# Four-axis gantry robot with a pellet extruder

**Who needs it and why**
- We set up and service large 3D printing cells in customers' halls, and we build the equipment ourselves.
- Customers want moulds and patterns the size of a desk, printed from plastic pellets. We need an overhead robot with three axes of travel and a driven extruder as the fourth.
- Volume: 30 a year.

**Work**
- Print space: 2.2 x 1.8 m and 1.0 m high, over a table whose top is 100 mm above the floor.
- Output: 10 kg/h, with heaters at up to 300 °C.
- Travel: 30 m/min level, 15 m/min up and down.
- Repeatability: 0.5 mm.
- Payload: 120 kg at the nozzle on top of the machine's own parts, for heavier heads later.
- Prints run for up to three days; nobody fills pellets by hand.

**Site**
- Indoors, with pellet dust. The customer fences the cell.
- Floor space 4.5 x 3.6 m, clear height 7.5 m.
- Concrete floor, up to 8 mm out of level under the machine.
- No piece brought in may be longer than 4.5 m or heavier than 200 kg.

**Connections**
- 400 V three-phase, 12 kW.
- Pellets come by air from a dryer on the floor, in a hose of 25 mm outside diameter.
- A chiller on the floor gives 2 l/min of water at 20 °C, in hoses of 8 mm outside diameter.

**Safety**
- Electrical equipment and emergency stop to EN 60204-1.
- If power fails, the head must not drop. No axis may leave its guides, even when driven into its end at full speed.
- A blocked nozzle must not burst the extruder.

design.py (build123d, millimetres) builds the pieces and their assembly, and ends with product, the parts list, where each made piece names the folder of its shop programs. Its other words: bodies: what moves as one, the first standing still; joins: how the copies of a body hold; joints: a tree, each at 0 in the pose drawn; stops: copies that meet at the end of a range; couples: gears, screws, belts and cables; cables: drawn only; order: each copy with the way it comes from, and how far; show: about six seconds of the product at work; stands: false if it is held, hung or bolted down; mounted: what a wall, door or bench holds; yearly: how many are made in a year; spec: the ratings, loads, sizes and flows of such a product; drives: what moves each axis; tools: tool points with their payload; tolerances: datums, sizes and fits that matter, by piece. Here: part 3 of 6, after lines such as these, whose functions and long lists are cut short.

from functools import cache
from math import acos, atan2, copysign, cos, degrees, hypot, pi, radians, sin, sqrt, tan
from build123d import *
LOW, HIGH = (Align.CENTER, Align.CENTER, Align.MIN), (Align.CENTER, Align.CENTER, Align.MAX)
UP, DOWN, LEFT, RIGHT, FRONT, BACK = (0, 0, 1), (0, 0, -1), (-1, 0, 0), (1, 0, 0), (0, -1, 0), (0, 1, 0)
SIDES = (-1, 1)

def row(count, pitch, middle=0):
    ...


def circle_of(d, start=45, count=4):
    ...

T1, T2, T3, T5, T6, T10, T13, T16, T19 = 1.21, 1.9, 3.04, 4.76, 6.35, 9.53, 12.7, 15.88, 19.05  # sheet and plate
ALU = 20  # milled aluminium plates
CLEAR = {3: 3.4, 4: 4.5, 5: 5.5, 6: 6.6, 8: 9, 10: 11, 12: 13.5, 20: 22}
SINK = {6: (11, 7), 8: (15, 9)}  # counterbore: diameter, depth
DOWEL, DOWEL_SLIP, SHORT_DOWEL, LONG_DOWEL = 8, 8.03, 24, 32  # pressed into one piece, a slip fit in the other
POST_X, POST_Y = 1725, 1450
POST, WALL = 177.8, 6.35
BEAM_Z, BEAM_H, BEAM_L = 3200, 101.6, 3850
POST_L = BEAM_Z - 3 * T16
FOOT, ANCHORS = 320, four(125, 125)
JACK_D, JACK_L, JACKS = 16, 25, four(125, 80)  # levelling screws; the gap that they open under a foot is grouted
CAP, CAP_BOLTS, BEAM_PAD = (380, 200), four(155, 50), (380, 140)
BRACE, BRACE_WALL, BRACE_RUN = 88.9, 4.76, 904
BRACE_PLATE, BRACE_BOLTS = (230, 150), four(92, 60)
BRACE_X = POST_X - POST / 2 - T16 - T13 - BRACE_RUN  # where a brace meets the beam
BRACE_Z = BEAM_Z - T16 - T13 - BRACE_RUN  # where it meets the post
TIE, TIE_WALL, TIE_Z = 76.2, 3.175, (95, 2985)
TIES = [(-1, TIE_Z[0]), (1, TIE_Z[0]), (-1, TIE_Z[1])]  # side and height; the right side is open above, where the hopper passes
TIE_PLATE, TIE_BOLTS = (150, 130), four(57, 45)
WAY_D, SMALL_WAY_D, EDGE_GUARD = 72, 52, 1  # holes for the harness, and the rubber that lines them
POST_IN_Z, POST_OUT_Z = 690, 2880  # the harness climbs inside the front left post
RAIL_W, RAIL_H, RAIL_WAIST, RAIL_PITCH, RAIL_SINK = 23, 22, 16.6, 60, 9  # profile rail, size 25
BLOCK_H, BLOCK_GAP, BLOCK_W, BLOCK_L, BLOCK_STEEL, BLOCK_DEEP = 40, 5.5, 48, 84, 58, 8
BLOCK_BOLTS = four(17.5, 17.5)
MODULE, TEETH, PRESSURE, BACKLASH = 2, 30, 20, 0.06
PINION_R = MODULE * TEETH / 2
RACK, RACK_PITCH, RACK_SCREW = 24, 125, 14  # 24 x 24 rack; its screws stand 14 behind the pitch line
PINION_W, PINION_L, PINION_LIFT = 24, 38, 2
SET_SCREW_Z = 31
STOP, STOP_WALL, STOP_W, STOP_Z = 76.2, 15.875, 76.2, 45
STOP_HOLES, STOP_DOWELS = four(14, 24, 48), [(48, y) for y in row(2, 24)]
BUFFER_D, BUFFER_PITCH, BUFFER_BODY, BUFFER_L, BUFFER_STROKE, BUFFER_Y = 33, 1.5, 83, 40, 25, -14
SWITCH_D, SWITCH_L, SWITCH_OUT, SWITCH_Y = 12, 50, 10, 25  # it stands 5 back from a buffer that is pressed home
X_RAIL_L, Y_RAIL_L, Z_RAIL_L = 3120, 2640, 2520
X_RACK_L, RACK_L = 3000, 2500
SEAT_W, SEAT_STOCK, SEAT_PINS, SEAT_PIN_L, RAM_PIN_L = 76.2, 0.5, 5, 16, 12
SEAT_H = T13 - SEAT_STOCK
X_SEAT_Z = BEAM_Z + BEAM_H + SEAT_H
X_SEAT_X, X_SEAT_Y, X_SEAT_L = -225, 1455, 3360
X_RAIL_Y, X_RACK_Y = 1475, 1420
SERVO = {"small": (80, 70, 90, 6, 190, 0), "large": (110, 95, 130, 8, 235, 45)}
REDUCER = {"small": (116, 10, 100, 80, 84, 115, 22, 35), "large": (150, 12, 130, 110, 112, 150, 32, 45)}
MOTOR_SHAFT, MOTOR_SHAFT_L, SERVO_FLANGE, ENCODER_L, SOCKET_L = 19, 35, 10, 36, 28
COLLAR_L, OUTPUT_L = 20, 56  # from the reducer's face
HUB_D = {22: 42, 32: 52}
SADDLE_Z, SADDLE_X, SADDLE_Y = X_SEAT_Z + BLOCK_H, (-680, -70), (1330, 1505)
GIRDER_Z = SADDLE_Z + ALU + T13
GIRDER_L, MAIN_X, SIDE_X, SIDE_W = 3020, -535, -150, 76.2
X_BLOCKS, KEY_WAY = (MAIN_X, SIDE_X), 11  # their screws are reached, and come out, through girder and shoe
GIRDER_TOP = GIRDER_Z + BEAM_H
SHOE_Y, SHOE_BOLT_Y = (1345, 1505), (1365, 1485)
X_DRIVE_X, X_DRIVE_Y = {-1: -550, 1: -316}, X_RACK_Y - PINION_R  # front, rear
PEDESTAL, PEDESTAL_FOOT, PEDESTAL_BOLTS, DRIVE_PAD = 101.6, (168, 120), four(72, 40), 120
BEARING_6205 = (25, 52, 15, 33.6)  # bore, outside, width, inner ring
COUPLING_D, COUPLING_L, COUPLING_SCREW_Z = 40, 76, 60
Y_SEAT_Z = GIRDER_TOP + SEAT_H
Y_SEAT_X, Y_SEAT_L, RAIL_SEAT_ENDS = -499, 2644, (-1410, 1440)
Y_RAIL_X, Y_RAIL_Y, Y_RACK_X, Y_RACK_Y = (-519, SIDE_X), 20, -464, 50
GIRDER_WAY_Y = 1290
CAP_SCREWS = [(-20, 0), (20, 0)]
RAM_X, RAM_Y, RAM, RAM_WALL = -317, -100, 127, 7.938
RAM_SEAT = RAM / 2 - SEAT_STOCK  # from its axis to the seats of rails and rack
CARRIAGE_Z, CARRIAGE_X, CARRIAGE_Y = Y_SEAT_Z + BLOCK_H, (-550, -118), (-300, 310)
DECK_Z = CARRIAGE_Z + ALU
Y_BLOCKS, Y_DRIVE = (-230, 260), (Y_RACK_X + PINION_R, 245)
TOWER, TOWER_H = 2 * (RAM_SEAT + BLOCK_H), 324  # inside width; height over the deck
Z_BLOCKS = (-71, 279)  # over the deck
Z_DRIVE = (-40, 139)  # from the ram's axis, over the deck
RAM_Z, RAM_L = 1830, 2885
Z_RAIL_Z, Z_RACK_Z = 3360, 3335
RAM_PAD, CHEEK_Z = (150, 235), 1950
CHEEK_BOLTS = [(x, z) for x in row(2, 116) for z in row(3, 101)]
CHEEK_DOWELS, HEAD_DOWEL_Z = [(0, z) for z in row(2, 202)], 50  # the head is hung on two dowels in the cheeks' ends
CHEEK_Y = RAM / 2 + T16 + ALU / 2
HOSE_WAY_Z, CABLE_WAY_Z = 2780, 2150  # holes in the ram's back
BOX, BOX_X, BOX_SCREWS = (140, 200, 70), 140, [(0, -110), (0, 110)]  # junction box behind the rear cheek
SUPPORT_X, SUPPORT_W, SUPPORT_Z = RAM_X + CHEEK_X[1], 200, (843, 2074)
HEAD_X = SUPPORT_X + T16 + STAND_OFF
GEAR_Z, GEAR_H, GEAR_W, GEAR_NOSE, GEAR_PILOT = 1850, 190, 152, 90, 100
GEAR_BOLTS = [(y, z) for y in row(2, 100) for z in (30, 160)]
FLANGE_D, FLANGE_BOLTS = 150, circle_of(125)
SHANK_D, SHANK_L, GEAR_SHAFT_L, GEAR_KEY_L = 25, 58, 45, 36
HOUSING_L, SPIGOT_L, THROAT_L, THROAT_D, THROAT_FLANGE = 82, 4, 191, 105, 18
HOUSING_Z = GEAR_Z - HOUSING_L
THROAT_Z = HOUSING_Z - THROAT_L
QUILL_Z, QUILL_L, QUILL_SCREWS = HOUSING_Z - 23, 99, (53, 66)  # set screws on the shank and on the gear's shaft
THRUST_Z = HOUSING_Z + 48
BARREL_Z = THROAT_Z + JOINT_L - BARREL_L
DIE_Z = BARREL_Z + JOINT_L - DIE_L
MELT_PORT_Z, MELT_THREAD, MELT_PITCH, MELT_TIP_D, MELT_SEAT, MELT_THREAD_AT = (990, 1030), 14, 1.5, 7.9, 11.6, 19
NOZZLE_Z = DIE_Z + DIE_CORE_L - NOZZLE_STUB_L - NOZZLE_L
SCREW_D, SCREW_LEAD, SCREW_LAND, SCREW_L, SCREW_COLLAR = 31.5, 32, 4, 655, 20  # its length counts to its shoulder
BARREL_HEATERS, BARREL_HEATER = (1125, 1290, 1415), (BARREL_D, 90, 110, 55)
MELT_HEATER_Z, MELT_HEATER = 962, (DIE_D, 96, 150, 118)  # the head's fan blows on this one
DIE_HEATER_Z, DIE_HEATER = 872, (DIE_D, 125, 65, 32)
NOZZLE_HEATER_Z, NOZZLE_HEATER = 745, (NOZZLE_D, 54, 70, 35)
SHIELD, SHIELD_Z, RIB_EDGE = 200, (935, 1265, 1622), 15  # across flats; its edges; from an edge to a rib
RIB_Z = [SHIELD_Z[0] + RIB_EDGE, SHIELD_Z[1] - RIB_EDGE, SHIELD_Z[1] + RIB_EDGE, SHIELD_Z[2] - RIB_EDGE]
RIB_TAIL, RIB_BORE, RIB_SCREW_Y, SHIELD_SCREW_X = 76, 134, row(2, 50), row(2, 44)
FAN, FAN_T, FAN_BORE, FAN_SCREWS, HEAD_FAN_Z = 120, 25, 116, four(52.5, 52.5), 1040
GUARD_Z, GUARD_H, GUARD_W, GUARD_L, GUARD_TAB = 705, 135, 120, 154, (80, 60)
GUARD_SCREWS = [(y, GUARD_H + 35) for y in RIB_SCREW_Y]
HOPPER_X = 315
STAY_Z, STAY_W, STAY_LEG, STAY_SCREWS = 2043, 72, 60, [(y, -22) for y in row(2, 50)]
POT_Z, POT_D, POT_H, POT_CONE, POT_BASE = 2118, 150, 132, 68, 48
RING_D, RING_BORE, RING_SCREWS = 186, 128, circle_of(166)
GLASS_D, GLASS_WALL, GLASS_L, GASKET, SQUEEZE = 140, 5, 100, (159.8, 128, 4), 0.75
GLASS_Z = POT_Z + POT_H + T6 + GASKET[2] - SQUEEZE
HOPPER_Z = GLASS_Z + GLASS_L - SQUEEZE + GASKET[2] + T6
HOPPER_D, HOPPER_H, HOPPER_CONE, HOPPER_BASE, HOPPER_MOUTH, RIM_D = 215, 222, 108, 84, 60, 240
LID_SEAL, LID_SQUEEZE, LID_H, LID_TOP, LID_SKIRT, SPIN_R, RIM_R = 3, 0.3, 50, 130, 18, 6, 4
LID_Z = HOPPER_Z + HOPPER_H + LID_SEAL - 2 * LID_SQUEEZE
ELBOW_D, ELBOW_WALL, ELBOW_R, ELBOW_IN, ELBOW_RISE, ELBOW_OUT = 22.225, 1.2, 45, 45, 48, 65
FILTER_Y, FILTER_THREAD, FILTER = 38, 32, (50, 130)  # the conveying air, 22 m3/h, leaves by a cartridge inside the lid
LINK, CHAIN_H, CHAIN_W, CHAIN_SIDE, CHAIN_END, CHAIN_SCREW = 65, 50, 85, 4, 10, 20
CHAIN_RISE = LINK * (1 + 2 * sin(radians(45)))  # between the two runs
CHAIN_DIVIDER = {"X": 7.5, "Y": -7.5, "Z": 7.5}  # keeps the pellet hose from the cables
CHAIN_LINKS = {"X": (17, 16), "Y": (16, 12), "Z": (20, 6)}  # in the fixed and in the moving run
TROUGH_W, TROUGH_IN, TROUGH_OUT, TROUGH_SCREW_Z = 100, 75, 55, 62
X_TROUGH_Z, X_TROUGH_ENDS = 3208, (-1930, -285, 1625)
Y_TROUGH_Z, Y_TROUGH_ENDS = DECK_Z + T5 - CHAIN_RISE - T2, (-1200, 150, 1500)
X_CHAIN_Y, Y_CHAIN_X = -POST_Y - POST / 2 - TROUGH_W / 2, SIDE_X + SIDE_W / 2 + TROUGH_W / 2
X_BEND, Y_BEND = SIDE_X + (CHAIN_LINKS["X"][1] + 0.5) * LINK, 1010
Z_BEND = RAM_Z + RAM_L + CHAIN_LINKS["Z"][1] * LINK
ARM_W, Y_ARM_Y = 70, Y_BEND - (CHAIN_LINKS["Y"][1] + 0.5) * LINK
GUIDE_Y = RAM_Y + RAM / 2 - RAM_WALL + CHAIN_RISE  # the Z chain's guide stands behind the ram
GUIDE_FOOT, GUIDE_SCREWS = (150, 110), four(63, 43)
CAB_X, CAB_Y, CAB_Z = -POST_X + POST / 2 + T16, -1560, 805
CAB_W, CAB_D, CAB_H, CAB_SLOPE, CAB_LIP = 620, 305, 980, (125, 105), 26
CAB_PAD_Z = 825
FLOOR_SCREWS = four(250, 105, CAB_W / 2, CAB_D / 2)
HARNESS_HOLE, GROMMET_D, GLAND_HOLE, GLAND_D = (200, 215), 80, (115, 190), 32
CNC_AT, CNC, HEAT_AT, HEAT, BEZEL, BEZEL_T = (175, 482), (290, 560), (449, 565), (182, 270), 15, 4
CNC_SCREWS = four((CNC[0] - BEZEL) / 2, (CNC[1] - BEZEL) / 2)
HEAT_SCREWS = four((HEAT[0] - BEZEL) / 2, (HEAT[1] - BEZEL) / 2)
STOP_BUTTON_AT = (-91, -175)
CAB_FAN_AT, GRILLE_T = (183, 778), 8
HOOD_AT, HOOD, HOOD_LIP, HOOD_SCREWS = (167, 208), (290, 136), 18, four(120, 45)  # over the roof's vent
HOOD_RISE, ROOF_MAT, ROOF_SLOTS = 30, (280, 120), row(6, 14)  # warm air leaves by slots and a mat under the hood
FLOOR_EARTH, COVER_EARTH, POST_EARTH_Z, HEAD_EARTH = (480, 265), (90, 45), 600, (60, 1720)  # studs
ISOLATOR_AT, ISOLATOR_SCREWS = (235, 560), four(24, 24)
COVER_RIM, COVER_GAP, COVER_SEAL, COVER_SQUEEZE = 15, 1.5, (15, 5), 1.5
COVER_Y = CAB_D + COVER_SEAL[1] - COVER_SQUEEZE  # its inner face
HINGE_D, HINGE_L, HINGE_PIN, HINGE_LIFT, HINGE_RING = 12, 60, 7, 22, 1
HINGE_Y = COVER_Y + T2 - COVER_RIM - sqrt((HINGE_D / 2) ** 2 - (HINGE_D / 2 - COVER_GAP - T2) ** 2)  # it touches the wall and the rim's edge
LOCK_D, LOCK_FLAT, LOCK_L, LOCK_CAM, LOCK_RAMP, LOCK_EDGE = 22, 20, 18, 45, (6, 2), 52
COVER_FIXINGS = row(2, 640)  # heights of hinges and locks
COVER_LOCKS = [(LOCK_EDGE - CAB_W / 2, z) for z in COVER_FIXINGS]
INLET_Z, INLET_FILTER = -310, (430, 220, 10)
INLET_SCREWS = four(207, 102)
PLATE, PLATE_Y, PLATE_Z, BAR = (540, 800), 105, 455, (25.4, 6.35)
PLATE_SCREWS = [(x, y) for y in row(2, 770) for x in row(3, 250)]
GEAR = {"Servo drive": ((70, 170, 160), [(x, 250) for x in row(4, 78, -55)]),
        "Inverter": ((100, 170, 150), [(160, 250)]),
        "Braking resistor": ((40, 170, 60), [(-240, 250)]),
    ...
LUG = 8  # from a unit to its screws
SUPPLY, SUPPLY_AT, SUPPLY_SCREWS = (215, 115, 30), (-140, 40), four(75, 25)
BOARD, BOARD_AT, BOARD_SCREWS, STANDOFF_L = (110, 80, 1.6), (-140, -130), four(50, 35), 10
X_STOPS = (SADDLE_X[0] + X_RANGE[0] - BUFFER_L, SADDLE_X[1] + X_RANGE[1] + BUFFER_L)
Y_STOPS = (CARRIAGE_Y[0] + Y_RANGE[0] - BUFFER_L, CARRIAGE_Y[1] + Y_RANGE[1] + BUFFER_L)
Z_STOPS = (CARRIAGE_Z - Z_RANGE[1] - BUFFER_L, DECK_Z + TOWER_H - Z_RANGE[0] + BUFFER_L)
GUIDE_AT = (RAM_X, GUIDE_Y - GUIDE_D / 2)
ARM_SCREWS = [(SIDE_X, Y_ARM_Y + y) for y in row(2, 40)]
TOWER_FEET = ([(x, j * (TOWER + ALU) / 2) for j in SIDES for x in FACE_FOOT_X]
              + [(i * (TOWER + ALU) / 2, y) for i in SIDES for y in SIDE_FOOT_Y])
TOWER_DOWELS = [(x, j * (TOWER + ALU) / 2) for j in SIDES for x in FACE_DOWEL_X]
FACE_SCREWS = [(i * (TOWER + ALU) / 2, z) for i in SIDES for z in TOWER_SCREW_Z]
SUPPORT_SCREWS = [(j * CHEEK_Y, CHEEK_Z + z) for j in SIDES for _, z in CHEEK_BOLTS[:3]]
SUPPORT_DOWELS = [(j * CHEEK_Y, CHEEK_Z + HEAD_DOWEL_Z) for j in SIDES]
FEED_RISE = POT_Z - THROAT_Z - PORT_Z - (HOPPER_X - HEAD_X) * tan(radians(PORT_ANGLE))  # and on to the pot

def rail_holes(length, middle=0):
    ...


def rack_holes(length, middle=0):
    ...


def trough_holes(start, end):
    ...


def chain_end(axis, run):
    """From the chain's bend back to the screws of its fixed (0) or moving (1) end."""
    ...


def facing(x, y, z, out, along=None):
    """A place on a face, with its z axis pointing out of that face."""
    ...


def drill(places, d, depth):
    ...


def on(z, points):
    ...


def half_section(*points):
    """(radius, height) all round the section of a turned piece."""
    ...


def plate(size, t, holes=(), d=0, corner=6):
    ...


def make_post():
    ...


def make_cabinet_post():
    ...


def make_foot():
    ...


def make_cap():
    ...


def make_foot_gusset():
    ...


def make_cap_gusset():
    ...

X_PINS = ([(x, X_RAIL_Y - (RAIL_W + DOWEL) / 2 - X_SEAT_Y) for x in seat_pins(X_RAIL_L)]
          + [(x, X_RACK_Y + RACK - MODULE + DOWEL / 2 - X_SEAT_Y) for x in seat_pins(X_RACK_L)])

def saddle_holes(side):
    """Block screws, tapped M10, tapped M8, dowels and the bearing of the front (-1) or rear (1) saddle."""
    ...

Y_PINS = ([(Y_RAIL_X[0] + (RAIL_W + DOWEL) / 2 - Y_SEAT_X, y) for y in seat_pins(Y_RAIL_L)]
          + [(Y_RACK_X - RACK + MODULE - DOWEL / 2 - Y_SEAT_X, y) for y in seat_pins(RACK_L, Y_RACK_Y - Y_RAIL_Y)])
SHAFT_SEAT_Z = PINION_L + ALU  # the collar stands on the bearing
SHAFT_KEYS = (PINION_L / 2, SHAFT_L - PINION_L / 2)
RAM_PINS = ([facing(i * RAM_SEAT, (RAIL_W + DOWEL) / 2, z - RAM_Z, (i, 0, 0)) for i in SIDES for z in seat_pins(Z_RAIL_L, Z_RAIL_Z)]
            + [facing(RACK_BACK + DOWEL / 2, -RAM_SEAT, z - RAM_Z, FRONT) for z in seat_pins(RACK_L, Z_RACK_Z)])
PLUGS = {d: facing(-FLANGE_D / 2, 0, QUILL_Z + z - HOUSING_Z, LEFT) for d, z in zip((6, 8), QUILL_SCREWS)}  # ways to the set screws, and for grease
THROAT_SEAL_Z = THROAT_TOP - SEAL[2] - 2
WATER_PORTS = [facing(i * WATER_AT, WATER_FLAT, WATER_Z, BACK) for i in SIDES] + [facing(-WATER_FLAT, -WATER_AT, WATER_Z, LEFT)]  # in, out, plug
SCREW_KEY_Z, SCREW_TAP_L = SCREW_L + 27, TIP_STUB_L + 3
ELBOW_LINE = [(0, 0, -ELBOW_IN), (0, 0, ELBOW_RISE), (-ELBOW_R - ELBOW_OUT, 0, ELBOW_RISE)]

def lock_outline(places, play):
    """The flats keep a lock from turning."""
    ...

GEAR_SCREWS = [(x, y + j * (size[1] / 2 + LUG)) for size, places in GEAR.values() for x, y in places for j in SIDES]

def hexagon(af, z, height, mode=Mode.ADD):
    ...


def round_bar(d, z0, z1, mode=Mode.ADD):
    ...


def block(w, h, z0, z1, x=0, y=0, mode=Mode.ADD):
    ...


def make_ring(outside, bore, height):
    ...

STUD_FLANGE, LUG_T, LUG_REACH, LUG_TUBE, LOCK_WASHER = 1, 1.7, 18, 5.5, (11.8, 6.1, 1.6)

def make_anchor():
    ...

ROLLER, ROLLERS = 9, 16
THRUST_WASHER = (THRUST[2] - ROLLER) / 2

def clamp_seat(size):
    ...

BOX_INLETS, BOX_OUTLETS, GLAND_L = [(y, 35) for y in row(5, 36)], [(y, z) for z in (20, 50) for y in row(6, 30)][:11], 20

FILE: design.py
def make_junction_box():
    w, h, d = BOX
    with BuildPart() as box:
        add(plate((w, h), d))
        add(plate((24, h + 36), 4, BOX_SCREWS, CLEAR[5], 5))
        with Locations(*[facing(w / 2, *gland, RIGHT) for gland in BOX_INLETS], *[facing(-w / 2, *gland, LEFT) for gland in BOX_OUTLETS]):
            Cylinder(12, GLAND_L, align=LOW)
        block(w - 8, h - 8, 4, d - 4, mode=Mode.SUBTRACT)
        block(56, h - 24, 4, 54)  # terminals in two tiers
    return box.part


def make_level_switch():
    with BuildPart() as switch:
        round_bar(GLASS_D + 1.6, -6, 6)  # its strap
        block(24, 22, -24, 24, x=-GLASS_D / 2 - 11)
        round_bar(GLASS_D, -24, 24, Mode.SUBTRACT)
    return switch.part


@cache
def make_glass_gasket():
    outside, bore, t = GASKET  # it lies between the tie screws, and its rim centres the glass
    with BuildPart() as gasket:
        revolve(half_section((bore / 2, 0), (outside / 2, 0), (outside / 2, t + 2), (0.49 * GLASS_D, t + 2), (0.49 * GLASS_D, t), (bore / 2, t)), Axis.Z)
    return gasket.part


def make_lid_seal():
    r = RIM_D / 2
    with BuildPart() as seal:  # its band centres both rims
        revolve(half_section((r - 9, 0), (r, 0), (r, -5), (r + 3, -5), (r + 3, LID_SEAL + 0.9), (r, LID_SEAL + 0.9), (r, LID_SEAL), (r - 9, LID_SEAL)), Axis.Z)
    return seal.part


@cache
def make_latch_base():
    with BuildPart() as base:  # its origin lies on the hopper's axis, level with the rim
        block(20, 24, -90, -55, x=HOPPER_D / 2 + 6)
        round_bar(HOPPER_D, -90, -55, Mode.SUBTRACT)
    return base.part


@cache
def make_latch():
    r, lid = HOPPER_D / 2 + 16, LID_SEAL - 2 * LID_SQUEEZE + T1
    with BuildPart() as latch:
        with BuildSketch(Plane.XZ):
            Polygon((r, -90), (r + 6, -112), (r + 10, -112), (r + 8, -50), (r + 3.5, -40), (r + 3.5, lid + 3), (r - 10, lid + 3),
                    (r - 10, lid), (r + 0.5, lid), (r, -50), align=None)
        extrude(amount=8, both=True)
    return latch.part


def make_hose_cuff():
    with BuildPart() as cuff:  # its origin lies on the elbow's end
        round_bar(30, -25, 0)
        block(10, 18, -18, -7, x=19)  # the clip's worm
        round_bar(ELBOW_D, -25, 0, Mode.SUBTRACT)
    return cuff.part


def make_vent_filter():
    """It hangs from its neck, with its pleats in the hopper."""
    d, length = FILTER
    with BuildPart() as vent:
        round_bar(d, -length, 0)
        with BuildSketch(Plane.XY.offset(-8)):
            with PolarLocations(d / 2, 24):
                Rectangle(16, 2.5)
        extrude(amount=16 - length, mode=Mode.SUBTRACT)
        round_bar(FILTER_THREAD, 0, 12)
        round_bar(27, 4 - length, 12, Mode.SUBTRACT)
    return vent.part


# ================================================================ bought: drag chains
# x runs toward the bend, z from the fixed run to the moving one. Each chain is drawn as two stiff runs, of which
# the moving one carries the bend and passes outside the other
def chain_run(axis, pivots, end_z, width, open_links=0):
    links = list(zip(pivots, pivots[1:]))
    end_x = pivots[-1][0] - LINK
    with BuildPart() as run:
        with BuildSketch(Plane.XZ.offset(width / 2 - CHAIN_SIDE)):
            for a, b in links:
                SlotCenterPoint(((a[0] + b[0]) / 2, (a[1] + b[1]) / 2), b, CHAIN_H)
            with Locations((end_x + LINK / 2, end_z)):
                Rectangle(LINK, CHAIN_H)
            with Locations(*pivots):
                Circle(8, mode=Mode.SUBTRACT)
        extrude(amount=CHAIN_SIDE)
        with BuildSketch(Plane.XZ.offset(width / 2)):  # where the links lap
            for a, b in links:
                SlotArc(CenterArc(b, CHAIN_H / 2 - 2, degrees(atan2(a[1] - b[1], a[0] - b[0])) - 75, 150), 1.5)
        extrude(amount=-1, mode=Mode.SUBTRACT)
        mirror(about=Plane.XZ)
        with BuildSketch(Plane.XZ):  # cross bars
            for a, b in links[open_links:]:
                with Locations(Location(((a[0] + b[0]) / 2, (a[1] + b[1]) / 2), degrees(atan2(b[1] - a[1], b[0] - a[0])))):
                    with GridLocations(1, CHAIN_H - 3, 1, 2):
                        Rectangle(24, 3)
        extrude(amount=width / 2 - 1.5, both=True)
        with BuildSketch(Plane.XZ.offset(-CHAIN_DIVIDER[axis])):
            for a, b in links[open_links:]:
                with Locations(Location(((a[0] + b[0]) / 2, (a[1] + b[1]) / 2), degrees(atan2(b[1] - a[1], b[0] - a[0])))):
                    Rectangle(16, CHAIN_H - 3)
        extrude(amount=0.75, both=True)
        block(LINK - 24, width, end_z - CHAIN_H / 2, end_z - CHAIN_H / 2 + CHAIN_END, x=end_x + LINK / 2)
        drill([(end_x + LINK / 2, y, end_z - CHAIN_H / 2 + CHAIN_END) for y in row(2, 2 * CHAIN_SCREW)], 6, CHAIN_END)
    return run.part


def make_fixed_run(axis):
    return chain_run(axis, [(-k * LINK, 0) for k in range(CHAIN_LINKS[axis][0] + 1)], 0, CHAIN_W - 2 * CHAIN_SIDE - 0.6)


def make_moving_run(axis):
    step = LINK * sin(radians(45))
    bend = [(0, 0), (step, step), (step, step + LINK)]
    return chain_run(axis, bend + [(-k * LINK, CHAIN_RISE) for k in range(CHAIN_LINKS[axis][1] + 1)], CHAIN_RISE, CHAIN_W, 1)


# ================================================================ bought: controls; origin on the wall that carries them
SCREEN_AT, SCREEN = (-10, 195), (190, 135)
CNC_CASE, HEAT_CASE = (250, 380, 60), (146, 234, 70)
DISPLAY_AT, DISPLAY = (0, 78), (116, 80)


def keys(x, y, columns, rows, pitch, z):
    with Locations((x, y, z)):
        with GridLocations(pitch, pitch, columns, rows):
            Box(pitch - 5, pitch - 5, 2, align=LOW)


def make_cnc_panel():
    with BuildPart() as panel:
        add(plate(CNC, BEZEL_T, CNC_SCREWS, CLEAR[4]))
        block(*CNC_CASE[:2], -CNC_CASE[2], 0, y=70)
        block(*SCREEN, BEZEL_T - 2, BEZEL_T, *SCREEN_AT, mode=Mode.SUBTRACT)
        with Locations(*[(x, STOP_BUTTON_AT[1], BEZEL_T) for x in row(3, 58, 35)]):  # start, hold and the override dial
            Cylinder(14, 10, align=LOW)
        drill([(*STOP_BUTTON_AT, BEZEL_T)], 22.3, BEZEL_T)
    return panel.part


def make_cnc_screen():
    with BuildPart() as screen:
        block(*SCREEN, BEZEL_T - 2, BEZEL_T - 0.5, *SCREEN_AT)
    return screen.part


def make_soft_keys():
    """A row under the screen, and a column on its right."""
    (x, y), (w, h), pitch = SCREEN_AT, SCREEN, 19
    with BuildPart() as pad:
        block(w + 32, h + 26, BEZEL_T, BEZEL_T + 0.6, x + 16, y - 13)
        block(w + 12, h + 5, BEZEL_T, BEZEL_T + 0.6, x + 6, y - 2.5, Mode.SUBTRACT)
        keys(x, y - h / 2 - 15, w // pitch, 1, pitch, BEZEL_T + 0.6)
        keys(x + w / 2 + 22, y, 1, h // pitch, pitch, BEZEL_T + 0.6)
    return pad.part


@cache
def make_keypad(columns, rows):
    with BuildPart() as pad:
        block(columns * 22 + 4, rows * 22 + 4, 0, 0.6)
        keys(0, 0, columns, rows, 22, 0.6)
    return pad.part


def make_heat_controller():
    with BuildPart() as controller:
        add(plate(HEAT, BEZEL_T, HEAT_SCREWS, CLEAR[4]))
        block(*HEAT_CASE[:2], -HEAT_CASE[2], 0)
        block(*DISPLAY, BEZEL_T - 2, BEZEL_T, *DISPLAY_AT, mode=Mode.SUBTRACT)
    return controller.part


def make_heat_display():
    with BuildPart() as display:
        block(*DISPLAY, BEZEL_T - 2, BEZEL_T - 0.5, *DISPLAY_AT)
    return display.part


def make_stop_button():
    with BuildPart() as button:
        round_bar(40, 20, 39)
        fillet(button.edges().sort_by(Axis.Z)[-1], 9)
        round_bar(18, 11, 20)
        round_bar(29.5, 0, 11)
        round_bar(22, -13, 0)
    return button.part


def make_stop_contacts():
    with BuildPart() as contacts:
        round_bar(29, -14, -BEZEL_T)  # fixing ring
        block(30, 38, -47, -14)
        round_bar(22, -13.5, 0, Mode.SUBTRACT)
    return contacts.part


def make_isolator():
    with BuildPart() as body:
        block(60, 60, -T2 - 14, -T2)
        round_bar(56, -62, -T2)
        drill(on(-T2, ISOLATOR_SCREWS), 4, 12)
    return body.part


def make_isolator_knob():
    with BuildPart() as knob:
        add(plate((64, 64), 6, ISOLATOR_SCREWS, CLEAR[4], 4))
        round_bar(38, 6, 16)
        block(12, 46, 16, 34)
        round_bar(6, -T2, 0)
    return knob.part


def make_gland():
    with BuildPart() as gland:
        round_bar(34, 6, 34)
        fillet(gland.edges().sort_by(Axis.Z)[-1], 6)
        hexagon(36, 0, 6)
        hexagon(36, 14, 12)
        round_bar(GLAND_D, -10, 0)
        round_bar(18, -10, 34, Mode.SUBTRACT)
    return gland.part


def make_grommet():
    r = GROMMET_D / 2 - 5
    with BuildPart() as grommet:
        revolve(half_section((r, -T3 - 2), (r + 7, -T3 - 2), (r + 7, -T3), (r + 5, -T3), (r + 5, T2), (r + 9, T2), (r + 9, T2 + 3), (r, T2 + 3)), Axis.Z)
    return grommet.part


@cache
def make_edge_guard(hole, wall=WALL):
    """It grips a tube's wall from both sides; its origin lies on the outer face."""
    with BuildPart() as guard:
        round_bar(hole + 4, -wall - EDGE_GUARD, EDGE_GUARD)
        with Locations((0, 0, -wall)):
            add(make_ring(hole + 6, hole, wall), mode=Mode.SUBTRACT)
        round_bar(hole - 2 * EDGE_GUARD, -wall - EDGE_GUARD, EDGE_GUARD, Mode.SUBTRACT)
    return guard.part


@cache
def make_hinge_half(side):
    """The lower (-1) half has the pin, and a brass ring on its shoulder."""
    with BuildPart() as half:
        round_bar(HINGE_D, *sorted((side * HINGE_L / 2, HINGE_RING / 2)))
        fillet(half.edges().filter_by(GeomType.CIRCLE).sort_by(Axis.Z)[-1 if side > 0 else 0], 4)
        if side < 0:
            round_bar(HINGE_PIN, HINGE_RING / 2, HINGE_LIFT)
            chamfer(half.edges().sort_by(Axis.Z)[-1], 1)
        else:
            round_bar(HINGE_PIN + 0.2, 0, HINGE_LIFT + 1, Mode.SUBTRACT)
    return half.part


@cache
def make_lock():
    """Its origin lies on the cover's outer face."""
    with BuildPart() as lock:
        round_bar(28, 0, 4)
        chamfer(lock.edges().sort_by(Axis.Z)[-1], 1.5)
        extrude(lock_outline([(0, 0)], 0), -LOCK_L)
        round_bar(14.1, -LOCK_L, 4, Mode.SUBTRACT)
    return lock.part


@cache
def make_lock_cam():
    """Insert and cranked cam; the cam's ramps ride on to the lip, and draw the cover on to its seal."""
    root, grip, (run, rise) = -LOCK_L - 0.1, CAB_D - COVER_Y - 2 * T2, LOCK_RAMP
    with BuildPart() as cam:
        with BuildSketch(Plane.XZ):
            Polygon((-9, root), (-9, root - 3), (22, root - 3), (22, grip - 3), (LOCK_CAM, grip - 3), (LOCK_CAM, grip - rise), (LOCK_CAM - run, grip),
                    (19, grip), (19, root), align=None)
        extrude(amount=9, both=True)
        with BuildSketch(Plane.YZ):
            Polygon((9 - run, grip), (9, grip - rise), (9, grip), align=None)
            mirror(about=Plane.YZ)
        extrude(amount=LOCK_CAM, dir=RIGHT, mode=Mode.SUBTRACT)
        round_bar(14, root, -3)
        round_bar(5, -3, 3)  # for a double-bit key
        block(11, 3, -3, 3)
    return cam.part


def make_cover_seal():
    with BuildPart() as seal:
        with BuildSketch():
            RectangleRounded(CAB_W - 12, CAB_H - 12, 18)
            offset(amount=-COVER_SEAL[0], mode=Mode.SUBTRACT)
        extrude(amount=-COVER_SEAL[1])
    return seal.part


def make_inlet_filter():
    """A mat in a frame; the frame's ribs are on the side away from the cover."""
    w, h, t = INLET_FILTER
    with BuildPart() as cassette:
        block(w, h, -t, 0)
        with Locations((0, 0, -t)):
            with GridLocations(100, 96, 4, 2):
                Box(94, 90, 2, align=LOW, mode=Mode.SUBTRACT)
        drill(on(0, INLET_SCREWS), 4, t - 2)
    return cassette.part


@cache
def make_switchgear(name):
    """A unit on two screws, with a row of terminals at each end of its face."""
    w, h, d = GEAR[name][0]
    with BuildPart() as unit:
        add(plate((w, h + 4 * LUG), 3, [(0, j * (h / 2 + LUG)) for j in SIDES], CLEAR[4], 2))
        block(w, h, 3, d - 8)
        block(w, h - 32, d - 8, d)
        pitch, tiers = (5.5, [(d - 8, h - 16), (d, h - 48)]) if name == "Terminal strip" else (11, [(d - 8, h - 16)])
        for z, apart in tiers:
            with Locations((0, 0, z)):
                with GridLocations(pitch, apart, int((w - 1) // pitch), 2):
                    Box(0.64 * pitch, 7, 3, align=HIGH, mode=Mode.SUBTRACT)
        if h > 150:  # cooling fins along one side
            with Locations((w / 2, 0, d / 3)):
                with Locations(*[(0, 0, z) for z in row(d // 20, 8)]):
                    Box(24, h, 4, mode=Mode.SUBTRACT)
    return unit.part


def make_power_supply():
    w, h, d = SUPPLY
    with BuildPart() as supply:
        block(w, h, 0, d)
        block(18, h - 20, 16, d, x=w / 2 - 9, mode=Mode.SUBTRACT)  # terminals
        with Locations((-10, 0, d)):
            with GridLocations(10, 46, 16, 2):
                Box(4, 36, 1, align=HIGH, mode=Mode.SUBTRACT)
        drill([facing(x, y, 0, DOWN) for x, y in SUPPLY_SCREWS], 4, 4)
    return supply.part


@cache
def make_standoff():
    with BuildPart() as standoff:
        hexagon(5.5, 0, STANDOFF_L)
        round_bar(3, -6, 0)
        round_bar(3, STANDOFF_L - 6, STANDOFF_L, Mode.SUBTRACT)
    return standoff.part


@cache
def make_hood_spacer():
    with BuildPart() as spacer:
        hexagon(7, 0, HOOD_RISE)
        for z in (0, HOOD_RISE - 10):
            round_bar(4, z, z + 10, Mode.SUBTRACT)
    return spacer.part


# ================================================================ where the copies stand
def upright(x, y, z, out):
    """On an upright face, with its y axis up."""
    return facing(x, y, z, out, Vector(UP).cross(Vector(out)))


def at_each(places, points, z):
    return [place * Pos(x, y, z) for place in places for x, y in points]


def lifted(places, z):
    return at_each(places, [(0, 0)], z)


def below(places, points, z=0):
    return [place * facing(x, y, z, DOWN) for place in places for x, y in points]


AT = {}
CORNERS = [(i, j) for j in SIDES for i in SIDES]  # the front left one first

# frame
AT["Foot"] = [Pos(i * POST_X, j * POST_Y) for i, j in CORNERS]
AT["Cabinet post"], AT["Post"] = lifted(AT["Foot"][:1], T16), lifted(AT["Foot"][1:], T16)
AT["Cap"] = lifted(AT["Foot"], T16 + POST_L)
AT["Foot gusset"] = [foot * Rot(0, 0, a) * Location((POST / 2, 0, T16), (90, 0, 0)) for foot, (_, j) in zip(AT["Foot"], CORNERS) for a in (0, 180, 90 * j)]
AT["Cap gusset"] = [cap * Rot(0, 0, a) * Location((POST / 2, 0, 0), (-90, 0, 0)) for cap in AT["Cap"] for a in (0, 180)]
AT["Anchor"], AT["Anchor washer"], AT["Anchor nut"] = (at_each(AT["Foot"], ANCHORS, z) for z in (0, T16, T16 + 3))
AT["Levelling screw"] = at_each(AT["Foot"], JACKS, JACK_L)
AT["Front beam"], AT["Rear beam"] = ([Pos(0, j * POST_Y, BEAM_Z + BEAM_H / 2)] for j in SIDES)
AT["Beam cap"] = ([upright(i * BEAM_L / 2, j * POST_Y, BEAM_Z + BEAM_H / 2, (i, 0, 0)) for i, j in CORNERS]
                  + [upright(MAIN_X, j * GIRDER_L / 2, GIRDER_Z + BEAM_H / 2, (0, j, 0)) for j in SIDES])
AT["Beam pad"] = [facing(i * POST_X, j * POST_Y, BEAM_Z, DOWN) for i, j in CORNERS]
AT["Beam bolt"] = at_each(AT["Beam pad"], CAP_BOLTS, 2 * T16)
AT["Beam seat"] = [Location((X_SEAT_X, j * X_SEAT_Y, X_SEAT_Z - SEAT_H), (0, 0, 90 - 90 * j)) for j in SIDES]
AT["Brace"] = [facing(i * (BRACE_X + BRACE_RUN / 2), j * POST_Y, BRACE_Z + BRACE_RUN / 2, (-i, 0, -1), (-i, 0, 1)) for i, j in CORNERS]
AT["Brace pad"] = [place for i, j in CORNERS for place in (facing(i * (POST_X - POST / 2), j * POST_Y, BRACE_Z, (-i, 0, 0), UP),
                                                            facing(i * BRACE_X, j * POST_Y, BEAM_Z, DOWN))]
AT["Brace plate"], AT["Brace bolt"] = lifted(AT["Brace pad"], T16), at_each(AT["Brace pad"], BRACE_BOLTS, T16 + T13)
AT["Floor tie"], AT["Top tie"] = ([Pos(i * POST_X, 0, z) for i, z in TIES if z == level] for level in TIE_Z)
AT["Tie pad"] = [upright(i * POST_X, j * (POST_Y - POST / 2), z, (0, -j, 0)) for i, z in TIES for j in SIDES]
AT["Tie plate"], AT["Tie bolt"] = lifted(AT["Tie pad"], T16), at_each(AT["Tie pad"], TIE_BOLTS, T16 + T13)
AT["Cabinet pad"] = [upright(CAB_X - T16, -POST_Y, CAB_Z + z, RIGHT) for z in (-TIE_PLATE[1] / 2, CAB_PAD_Z)]
AT["Cable trough"], AT["Chain trough"] = ([Pos(sum(X_TROUGH_ENDS[k:k + 2]) / 2, -POST_Y - POST / 2, X_TROUGH_Z)] for k in (0, 1))
AT["Bridge trough"] = [facing(SIDE_X + SIDE_W / 2, sum(Y_TROUGH_ENDS[k:k + 2]) / 2, Y_TROUGH_Z, UP, BACK) for k in (0, 1)]
AT["Trough screw"] = ([facing(x, -POST_Y - POST / 2 - T2, X_TROUGH_Z + TROUGH_SCREW_Z, FRONT) for k in (0, 1) for x in trough_holes(*X_TROUGH_ENDS[k:k + 2])]
                      + [facing(SIDE_X + SIDE_W / 2 + T2, y, Y_TROUGH_Z + TROUGH_SCREW_Z, RIGHT) for k in (0, 1) for y in trough_holes(*Y_TROUGH_ENDS[k:k + 2])])

# guides, racks and stops of the three slides
AT["X rail"] = [Pos(X_SEAT_X, j * X_RAIL_Y, X_SEAT_Z) for j in SIDES]
AT["X block"] = [Pos(x, j * X_RAIL_Y, X_SEAT_Z) for j in SIDES for x in X_BLOCKS]
AT["X rack"] = [facing(X_SEAT_X, j * X_RACK_Y, X_SEAT_Z, UP, (j, 0, 0)) for j in SIDES]
AT["Y rail"] = [facing(x, Y_RAIL_Y, Y_SEAT_Z, UP, BACK) for x in Y_RAIL_X]
AT["Y block"] = [facing(x, y, Y_SEAT_Z, UP, BACK) for x in Y_RAIL_X for y in Y_BLOCKS]
AT["Y rack"] = [facing(Y_RACK_X, Y_RACK_Y, Y_SEAT_Z, UP, BACK)]
AT["Z rail"] = [facing(RAM_X + i * RAM_SEAT, RAM_Y, Z_RAIL_Z, (i, 0, 0), UP) for i in SIDES]
AT["Z block"] = [facing(RAM_X + i * RAM_SEAT, RAM_Y, DECK_Z + z, (i, 0, 0), UP) for i in SIDES for z in Z_BLOCKS]
AT["Z rack"] = [facing(RAM_X + Z_DRIVE[0] + PINION_R, RAM_Y - RAM_SEAT, Z_RACK_Z, FRONT, DOWN)]
for axis, rail, rack in (("X", X_RAIL_L, X_RACK_L), ("Y", Y_RAIL_L, RACK_L), ("Z", Z_RAIL_L, RACK_L)):
    AT[f"{axis} rail screw"] = at_each(AT[f"{axis} rail"], [(x, 0) for x in rail_holes(rail)], RAIL_H - RAIL_SINK)
    AT[f"{axis} block screw"] = at_each(AT[f"{axis} block"], BLOCK_BOLTS, BLOCK_H + ALU - SINK[6][1])
    AT[f"{axis} rack screw"] = at_each(AT[f"{axis} rack"], [(x, RACK_SCREW) for x in rack_holes(rack)], RACK - SINK[6][1])
AT["Seat pin"] = at_each(AT["Beam seat"], X_PINS, 0) + at_each([Pos(Y_SEAT_X, Y_RAIL_Y, GIRDER_TOP)], Y_PINS, 0)
AT["Ram pin"] = lifted([Pos(RAM_X, RAM_Y, RAM_Z) * pin for pin in RAM_PINS], SEAT_PIN_L - SEAT_H - RAM_PIN_L)

AT["Stop"] = ([facing(x, j * X_SEAT_Y, X_SEAT_Z, UP, (i, 0, 0)) for j in (1, -1) for x, i in zip(X_STOPS, SIDES)]
              + [facing(SIDE_X, y, Y_SEAT_Z, UP, (0, i, 0)) for y, i in zip(Y_STOPS, SIDES)]
              + [facing(RAM_X, RAM_Y + RAM / 2, z, BACK, (0, 0, i)) for z, i in zip(Z_STOPS, SIDES)])
AT["Stop screw"], AT["Stop dowel"] = at_each(AT["Stop"], STOP_HOLES, STOP_WALL), at_each(AT["Stop"], STOP_DOWELS, STOP_WALL - SHORT_DOWEL)
AT["Buffer"] = AT["Buffer body"] = AT["Buffer nut"] = [stop * facing(0, BUFFER_Y, STOP_Z, LEFT) for stop in AT["Stop"]]
AT["Limit switch"] = [stop * facing(0, SWITCH_Y, STOP_Z, LEFT) for stop in AT["Stop"][2:]]
AT["Switch nut"] = [nut for switch in AT["Limit switch"] for nut in (switch, switch * facing(0, 0, -STOP_WALL, DOWN))]

# bridge
AT["Front saddle"], AT["Rear saddle"] = ([Pos(sum(SADDLE_X) / 2, j * sum(SADDLE_Y) / 2, SADDLE_Z)] for j in SIDES)
AT["Main girder"], AT["Side girder"] = ([Pos(x, 0, GIRDER_Z + BEAM_H / 2)] for x in (MAIN_X, SIDE_X))
AT["Main shoe"], AT["Side shoe"] = ([Location((x, j * sum(SHOE_Y) / 2, GIRDER_Z - T13), (0, 0, 90 + 90 * j)) for j in SIDES] for x in (MAIN_X, SIDE_X))
AT["Shoe screw"] = [Pos(x, y, GIRDER_Z) for j in SIDES for x, y in saddle_holes(j)[1]]
AT["Saddle dowel"] = [Pos(x, y, GIRDER_Z - SHORT_DOWEL) for j in SIDES for x, y in saddle_holes(j)[3]]
AT["Girder cap"] = [upright(SIDE_X, j * GIRDER_L / 2, GIRDER_Z + BEAM_H / 2, (0, j, 0)) for j in SIDES]
AT["Rack seat"], AT["Rail seat"] = [Pos(Y_SEAT_X, Y_RAIL_Y, GIRDER_TOP)], [Pos(SIDE_X, 0, GIRDER_TOP)]
AT["Girder chord"] = [Pos(SIDE_X, 0, GIRDER_Z)]
AT["Drive pad"] = [Pos(X_DRIVE_X[j], j * X_DRIVE_Y, GIRDER_TOP) for j in SIDES]
AT["Pedestal"], AT["Pedestal foot"] = lifted(AT["Drive pad"][1:], -BEAM_H), lifted(AT["Drive pad"][1:], -BEAM_H - T13)
AT["Pedestal screw"] = at_each(AT["Pedestal"], PEDESTAL_BOLTS, 0)
AT["Bridge arm"] = [Pos(SIDE_X, -GIRDER_L / 2 - T6, GIRDER_Z + BEAM_H / 2)]

# carriage
AT["Carriage"] = [Pos(RAM_X, RAM_Y, CARRIAGE_Z)]
AT["Tower side"] = [upright(RAM_X + i * TOWER / 2, RAM_Y, DECK_Z, (i, 0, 0)) for i in SIDES]
AT["Tower front"], AT["Tower back"] = ([upright(RAM_X, RAM_Y + j * TOWER / 2, DECK_Z, (0, j, 0))] for j in SIDES)
AT["Tower screw"] = at_each(AT["Tower front"] + AT["Tower back"], FACE_SCREWS, ALU - SINK[8][1])
AT["Deck screw"], AT["Tower dowel"] = below(AT["Carriage"], TOWER_FEET), below(AT["Carriage"], TOWER_DOWELS, LONG_DOWEL)
AT["Carriage arm"] = [Pos(SIDE_X, Y_ARM_Y, DECK_Z)]
AT["Arm screw"] = at_each(AT["Girder cap"][:1], CAP_SCREWS, T6 + T5) + [Pos(x, y, DECK_Z + T5) for x, y in ARM_SCREWS]
AT["Guide foot"] = [Pos(*GUIDE_AT, DECK_Z)]
AT["Chain guide"], AT["Guide screw"] = lifted(AT["Guide foot"], T6), at_each(AT["Guide foot"], GUIDE_SCREWS, T6)


# drives: front X, rear X, Y; and Z
def in_mesh(rack, along):
    return rack * Location((along, -PINION_R, PINION_LIFT), (0, 0, 90 + degrees(along / PINION_R) % (360 / TEETH)))


AT["Pinion"] = [in_mesh(rack, j * (X_DRIVE_X[j] - X_SEAT_X)) for rack, j in zip(AT["X rack"], SIDES)] + [in_mesh(AT["Y rack"][0], Y_DRIVE[1] - Y_RACK_Y)]
AT["Ram pinion"] = [in_mesh(AT["Z rack"][0], Z_RACK_Z - DECK_Z - Z_DRIVE[1])]
AT["Pinion screw"] = [place * facing(-HUB_D[bore] / 2, 0, SET_SCREW_Z, LEFT) for place, bore in zip(AT["Pinion"] + AT["Ram pinion"], (22, 22, 22, 32))]
AT["Pinion shaft"] = AT["Pinion"][:2]
AT["Pinion key"] = [shaft * Pos(0, 0, z) for shaft in AT["Pinion shaft"] for z in SHAFT_KEYS]
AT["Pinion bearing inner"] = AT["Pinion bearing outer"] = lifted(AT["Pinion shaft"], SHAFT_SEAT_Z - BEARING_6205[2])
AT["Reducer"] = lifted(AT["Drive pad"], T13) + [Pos(*Y_DRIVE, DECK_Z)]
AT["Reducer output"] = (lifted(AT["Pinion"][:2], GIRDER_TOP + T13 - X_SEAT_Z - PINION_LIFT) + lifted(AT["Pinion"][2:], PINION_L + COLLAR_L))
AT["Coupling"] = lifted(AT["Reducer output"][:2], -COLLAR_L - COUPLING_L)
AT["Coupling screw"] = [place * facing(-11 - 8, 0, COUPLING_SCREW_Z, LEFT) for place in AT["Coupling"]]
AT["Z reducer"] = at_each(AT["Tower front"], [Z_DRIVE], ALU)
AT["Z reducer output"] = lifted(AT["Ram pinion"], PINION_L + COLLAR_L)
for size, reducer, servo in (("small", "Reducer", "Servo"), ("large", "Z reducer", "Z servo")):
    AT[f"{reducer} input"] = AT[reducer]
    AT[f"{reducer} screw"] = at_each(AT[reducer], circle_of(REDUCER[size][2], 0), REDUCER[size][1])
    AT[servo] = AT[f"{servo} stator"] = AT[f"{servo} rotor"] = AT[f"{servo} encoder"] = lifted(AT[reducer], REDUCER[size][5])
    AT[f"{servo} screw"] = at_each(AT[servo], circle_of(SERVO[size][2]), SERVO_FLANGE)
AT["Z brake"] = AT["Z servo"]
AT["Clamp screw"] = [place * clamp_seat("small") for place in AT["Reducer"]] + [AT["Z reducer"][0] * clamp_seat("large")]

# drag chains
AT["X chain"] = AT["X chain loop"] = [Pos(X_BEND, X_CHAIN_Y, X_TROUGH_Z + T2 + CHAIN_H / 2)]
AT["Y chain"] = AT["Y chain loop"] = [facing(Y_CHAIN_X, Y_BEND, Y_TROUGH_Z + T2 + CHAIN_H / 2, UP, BACK)]
AT["Z chain"] = AT["Z chain loop"] = [facing(RAM_X, GUIDE_Y - CHAIN_H / 2, Z_BEND, FRONT, UP)]
AT["Chain screw"] = [AT[f"{axis} chain"][0] * facing(-chain_end(axis, run), y, run * CHAIN_RISE - CHAIN_H / 2 - t, DOWN)
                     for axis, walls in (("X", (T2, T5)), ("Y", (T2, T5)), ("Z", (T3, RAM_WALL)))
                     for run, t in enumerate(walls) for y in row(2, 2 * CHAIN_SCREW)]
AT["Chain screw"], AT["Ram chain screw"] = AT["Chain screw"][:-2], AT["Chain screw"][-2:]
AT["Edge guard"] = ([facing(-POST_X, POST / 2 - POST_Y, POST_IN_Z, BACK), facing(-POST_X - POST / 2, -POST_Y, POST_OUT_Z, LEFT)]
                    + [facing(SIDE_X + i * SIDE_W / 2, -GIRDER_WAY_Y, GIRDER_Z + BEAM_H / 2, (i, 0, 0)) for i in SIDES])
AT["Small edge guard"] = [facing(SIDE_X - SIDE_W / 2, GIRDER_WAY_Y, GIRDER_Z + BEAM_H / 2, LEFT)]
AT["Ram edge guard"] = [facing(RAM_X, RAM_Y + RAM / 2, z, BACK) for z in (HOSE_WAY_Z, CABLE_WAY_Z)]

# ram
AT["Ram"] = [Pos(RAM_X, RAM_Y, RAM_Z)]
AT["Ram pad"] = [upright(RAM_X, RAM_Y + j * RAM / 2, CHEEK_Z, (0, j, 0)) for j in SIDES]
AT["Cheek"] = [facing(RAM_X, RAM_Y + j * CHEEK_Y - ALU / 2, CHEEK_Z, BACK) for j in SIDES]
AT["Cheek screw"], AT["Cheek dowel"] = at_each(AT["Ram pad"], CHEEK_BOLTS, T16 + ALU), at_each(AT["Ram pad"], CHEEK_DOWELS, T16 + ALU - LONG_DOWEL)
AT["Junction box"] = at_each(AT["Ram pad"][1:], [(-BOX_X, 0)], T16 + ALU)
AT["Box screw"] = at_each(AT["Junction box"], BOX_SCREWS, 4)


# head
def head(z, turn=0):
    return Location((HEAD_X, RAM_Y, z), (0, 0, turn))


def on_support(points):
    return [facing(SUPPORT_X, RAM_Y + y, z, LEFT) for y, z in points]


AT["Head support"] = [upright(SUPPORT_X, RAM_Y, SUPPORT_Z[0], RIGHT)]
AT["Support screw"] = [facing(SUPPORT_X + T16, RAM_Y + y, z, RIGHT) for y, z in SUPPORT_SCREWS]
AT["Support dowel"] = [facing(SUPPORT_X - LONG_DOWEL / 2, RAM_Y + y, z, RIGHT) for y, z in SUPPORT_DOWELS]
AT["Gear case"] = AT["Screw motor"] = AT["Screw rotor"] = AT["Motor cowl"] = [head(GEAR_Z)]
AT["Gear bolt"] = on_support((y, GEAR_Z + z) for y, z in GEAR_BOLTS)
AT["Gear output"], AT["Bearing housing"], AT["Quill"], AT["Screw"] = ([head(z, -90)] for z in (GEAR_Z, HOUSING_Z, QUILL_Z, QUILL_Z - SCREW_L))  # plugs to the back
AT["Throat"], AT["Screw tip"] = [head(THROAT_Z)], AT["Screw"]
AT["Water fitting"], AT["Water plug"] = ([AT["Throat"][0] * port for port in ports] for ports in (WATER_PORTS[:2], WATER_PORTS[2:]))
AT["Flange screw"] = below(AT["Bearing housing"], FLANGE_BOLTS, -THROAT_FLANGE)
AT["Quill bearing inner"] = AT["Quill bearing outer"] = [head(HOUSING_Z + SPIGOT_L)]
AT["Shaft washer"], AT["Thrust rollers"], AT["Housing washer"] = ([head(THRUST_Z + z)] for z in (0, THRUST_WASHER, THRUST_WASHER + ROLLER))
AT["Shaft seal"] = [head(THROAT_Z + THROAT_SEAL_Z)]
AT["Screw key"] = lifted(AT["Screw"], SCREW_KEY_Z)
AT["Quill screw"] = [AT["Quill"][0] * facing(-SHANK_D / 2 - 16, 0, z, LEFT) for z in QUILL_SCREWS]
AT["Lower plug"], AT["Upper plug"] = ([AT["Bearing housing"][0] * plug] for plug in PLUGS.values())
AT["Barrel"], AT["Die"], AT["Nozzle"] = [head(BARREL_Z)], [head(DIE_Z)], [head(NOZZLE_Z)]
AT["Barrel heater"], AT["Melt heater"] = [head(z, 90) for z in BARREL_HEATERS], [head(MELT_HEATER_Z, 90)]
AT["Rupture disc"], AT["Pressure sensor"] = ([facing(HEAD_X, RAM_Y, z, LEFT)] for z in MELT_PORT_Z)
AT["Die heater"], AT["Nozzle heater"] = [head(DIE_HEATER_Z)], [head(NOZZLE_HEATER_Z)]
AT["Die guide"], AT["Shield rib"] = [head(RIB_Z[0])], [head(z) for z in RIB_Z[1:]]
AT["Rib screw"] = on_support((y, z) for z in RIB_Z for y in RIB_SCREW_Y)
AT["Lower shield"], AT["Upper shield"] = ([head(sum(SHIELD_Z[k:k + 2]) / 2) * Rot(a, 0, 0) for a in (0, 180)] for k in (0, 1))
AT["Fan plate"] = [upright(HEAD_X + SHIELD / 2 - T1, RAM_Y, HEAD_FAN_Z, RIGHT)]
AT["Shield screw"] = ([facing(HEAD_X + x, RAM_Y + j * SHIELD / 2, z, (0, j, 0)) for j in SIDES for z in RIB_Z for x in SHIELD_SCREW_X]
                      + at_each(AT["Fan plate"], [(y, z - HEAD_FAN_Z) for y in SHIELD_SCREW_X for z in RIB_Z[:2]], T5))
AT["Guard back"] = [upright(SUPPORT_X + T16, RAM_Y, GUARD_Z, RIGHT)]
AT["Guard side"] = [upright(SUPPORT_X + T16 + T6, RAM_Y + j * (GUARD_W - T6) / 2, GUARD_Z + GUARD_H / 2, FRONT) for j in SIDES]
AT["Guard screw"] = on_support((y, GUARD_Z + z) for y, z in GUARD_SCREWS)


# hopper
def hopper(z, turn=0):
    return Location((HOPPER_X, RAM_Y, z), (0, 0, turn))


AT["Feed tube"], AT["Pot"], AT["Pot ring"] = [hopper(POT_Z - FEED_RISE)], [hopper(POT_Z)], [hopper(POT_Z + POT_H)]
AT["Pot collar"] = lifted(AT["Pot"], -T6)
AT["Hopper stay"] = [Pos(HEAD_X + GEAR_NOSE, RAM_Y, STAY_Z)]
AT["Stay screw"] = [AT["Hopper stay"][0] * facing(T5, y, z, RIGHT) for y, z in STAY_SCREWS]
AT["Glass gasket"] = [hopper(POT_Z + POT_H + T6), hopper(HOPPER_Z - T6) * Rot(180, 0, 0)]
AT["Sight glass"], AT["Level switch"] = [hopper(GLASS_Z)], [hopper(GLASS_Z + GLASS_L / 2)]
AT["Glass screw"] = below(AT["Pot ring"], RING_SCREWS)
AT["Hopper ring"], AT["Hopper"] = [hopper(HOPPER_Z - T6)], [hopper(HOPPER_Z)]
AT["Latch base"] = AT["Latch"] = [hopper(HOPPER_Z + HOPPER_H, a) for a in (0, 180)]
AT["Lid seal"] = [hopper(HOPPER_Z + HOPPER_H - LID_SQUEEZE)]
AT["Lid"], AT["Elbow"] = [hopper(LID_Z + LID_H) * Rot(180, 0, 0)], [hopper(LID_Z + LID_H)]
AT["Hose cuff"] = [AT["Elbow"][0] * facing(*ELBOW_LINE[-1], LEFT)]
AT["Vent filter"], AT["Filter nut"] = (at_each(AT["Elbow"], [(0, FILTER_Y)], z) for z in (-T1, 0))

# cabinet
CABINET = Pos(CAB_X, CAB_Y, CAB_Z)
AT["Shelf plate"] = lifted(AT["Cabinet pad"][:1], T16)
AT["Shelf"], AT["Shelf bolt"] = [CABINET * Pos(T13, CAB_D / 2)], at_each(AT["Shelf plate"], TIE_BOLTS, T13)
AT["Cabinet shell"] = AT["Left wall"] = [CABINET]
AT["Right wall"] = [CABINET * Pos(CAB_W, 0)]
AT["Cabinet bolt"] = at_each(AT["Cabinet pad"][1:], TIE_BOLTS, T16 + T2)
AT["Floor screw"], AT["Floor nut"] = at_each([CABINET], FLOOR_SCREWS, T2), below([CABINET], FLOOR_SCREWS, -T3)
AT["Grommet"], AT["Mains gland"] = at_each([CABINET], [HARNESS_HOLE], 0), below([CABINET], [GLAND_HOLE])
AT["Gland nut"] = at_each([CABINET], [GLAND_HOLE], T2)
AT["Earth stud"] = [CABINET * Pos(*FLOOR_EARTH, T2), CABINET * facing(COVER_EARTH[0], COVER_Y, COVER_EARTH[1], FRONT),
                    facing(POST / 2 - POST_X, -POST_Y, POST_EARTH_Z, RIGHT), *on_support([HEAD_EARTH])]
AT["Earth lug"] = lifted(AT["Earth stud"], STUD_FLANGE)
AT["Earth lock washer"], AT["Earth nut"] = lifted(AT["Earth lug"], LUG_T), lifted(AT["Earth lug"], LUG_T + LOCK_WASHER[2])
AT["Sill"] = [CABINET * upright(CAB_W / 2, CAB_D, z, BACK) for z in row(2, CAB_H - CAB_LIP - T2, CAB_H / 2)]
AT["Roof mat"] = [CABINET * Pos(*HOOD_AT, CAB_H)]
AT["Hood spacer"], AT["Roof hood"] = at_each(AT["Roof mat"], HOOD_SCREWS, 0), lifted(AT["Roof mat"], HOOD_RISE + T2)
AT["Hood screw"] = below(AT["Roof mat"], HOOD_SCREWS, -T2) + at_each(AT["Roof hood"], HOOD_SCREWS, 0)
AT["Cabinet cover"] = AT["Cover seal"] = [CABINET * upright(CAB_W / 2, COVER_Y, CAB_H / 2, BACK)]
AT["Hinge pin"] = AT["Hinge barrel"] = at_each([CABINET * Pos(-HINGE_D / 2, HINGE_Y, z) for z in COVER_FIXINGS], [(0, 0)], CAB_H / 2)
AT["Cover lock"] = AT["Lock cam"] = [place * Rot(0, 0, 180) for place in at_each(AT["Cabinet cover"], COVER_LOCKS, T2)]
AT["Lock nut"] = below(AT["Cover lock"], [(0, 0)], -T2)
AT["Inlet filter"] = at_each(AT["Cabinet cover"], [(0, INLET_Z)], 0)
AT["Cover screw"] = at_each(AT["Inlet filter"], INLET_SCREWS, T2)
AT["CNC panel"] = AT["CNC screen"] = AT["CNC soft keys"] = [CABINET * upright(CNC_AT[0], 0, CNC_AT[1], FRONT)]
AT["CNC keypad"] = at_each(AT["CNC panel"], [(0, y) for y in row(2, 108, 3)], BEZEL_T)
AT["Stop button"] = AT["Stop contacts"] = at_each(AT["CNC panel"], [STOP_BUTTON_AT], BEZEL_T)
AT["Heat controller"] = AT["Heat display"] = [CABINET * upright(HEAT_AT[0], 0, HEAT_AT[1], FRONT)]
AT["Heat keypad"] = at_each(AT["Heat controller"], [(0, y) for y in row(2, 76, -48)], BEZEL_T)
AT["Panel screw"] = at_each(AT["CNC panel"], CNC_SCREWS, BEZEL_T) + at_each(AT["Heat controller"], HEAT_SCREWS, BEZEL_T)
AT["Panel nut"] = below(AT["Panel screw"], [(0, 0)], -BEZEL_T - T2)
AT["Grille"] = lifted(AT["Fan plate"], T5 + FAN_T) + [CABINET * upright(CAB_W, *CAB_FAN_AT, RIGHT)]
AT["Fan"] = AT["Fan rotor"] = lifted(AT["Fan plate"], T5) + below(AT["Grille"][1:], [(0, 0)], -T2)
AT["Fan screw"] = at_each(AT["Grille"], FAN_SCREWS, GRILLE_T)
AT["Fan nut"] = at_each(AT["Fan"][1:], FAN_SCREWS, FAN_T)
AT["Isolator"] = AT["Isolator knob"] = [CABINET * upright(0, *ISOLATOR_AT, LEFT)]
AT["Isolator screw"] = at_each(AT["Isolator"], ISOLATOR_SCREWS, 6)
AT["Mounting plate"] = [CABINET * upright(CAB_W / 2, PLATE_Y, PLATE_Z, BACK)]
AT["Cross bar"] = at_each(AT["Mounting plate"], PLATE_SCREWS[1::3], 0)
AT["Plate screw"] = at_each(AT["Mounting plate"], PLATE_SCREWS, T3)
for unit, (_, places) in GEAR.items():
    AT[unit] = at_each(AT["Mounting plate"], places, T3)
AT["Unit screw"], AT["Unit nut"] = at_each(AT["Mounting plate"], GEAR_SCREWS, T3 + 3), below(AT["Mounting plate"], GEAR_SCREWS)
AT["Power supply"] = at_each(AT["Mounting plate"], [SUPPLY_AT], T3)
AT["Supply screw"] = below(AT["Power supply"], SUPPLY_SCREWS, -T3)
AT["Interface board"] = at_each(AT["Mounting plate"], [BOARD_AT], T3 + STANDOFF_L)
AT["Standoff"], AT["Board screw"] = (at_each(AT["Interface board"], BOARD_SCREWS, z) for z in (-STANDOFF_L, BOARD[2]))

if __name__ == "__main__":
    assembly = Compound(children=[
        *[at * make_foot() for at in AT["Foot"]],  # Foot
        *[at * make_cabinet_post() for at in AT["Cabinet post"]],  # Cabinet post
        *[at * make_post() for at in AT["Post"]],  # Post
        *[at * make_cap() for at in AT["Cap"]],  # Cap
        *[at * make_foot_gusset() for at in AT["Foot gusset"]],  # Foot gusset
        *[at * make_cap_gusset() for at in AT["Cap gusset"]],  # Cap gusset
        *[at * make_anchor() for at in AT["Anchor"]],  # Anchor
        *[at * make_ring(37, 21, 3) for at in AT["Anchor washer"]],  # Anchor washer
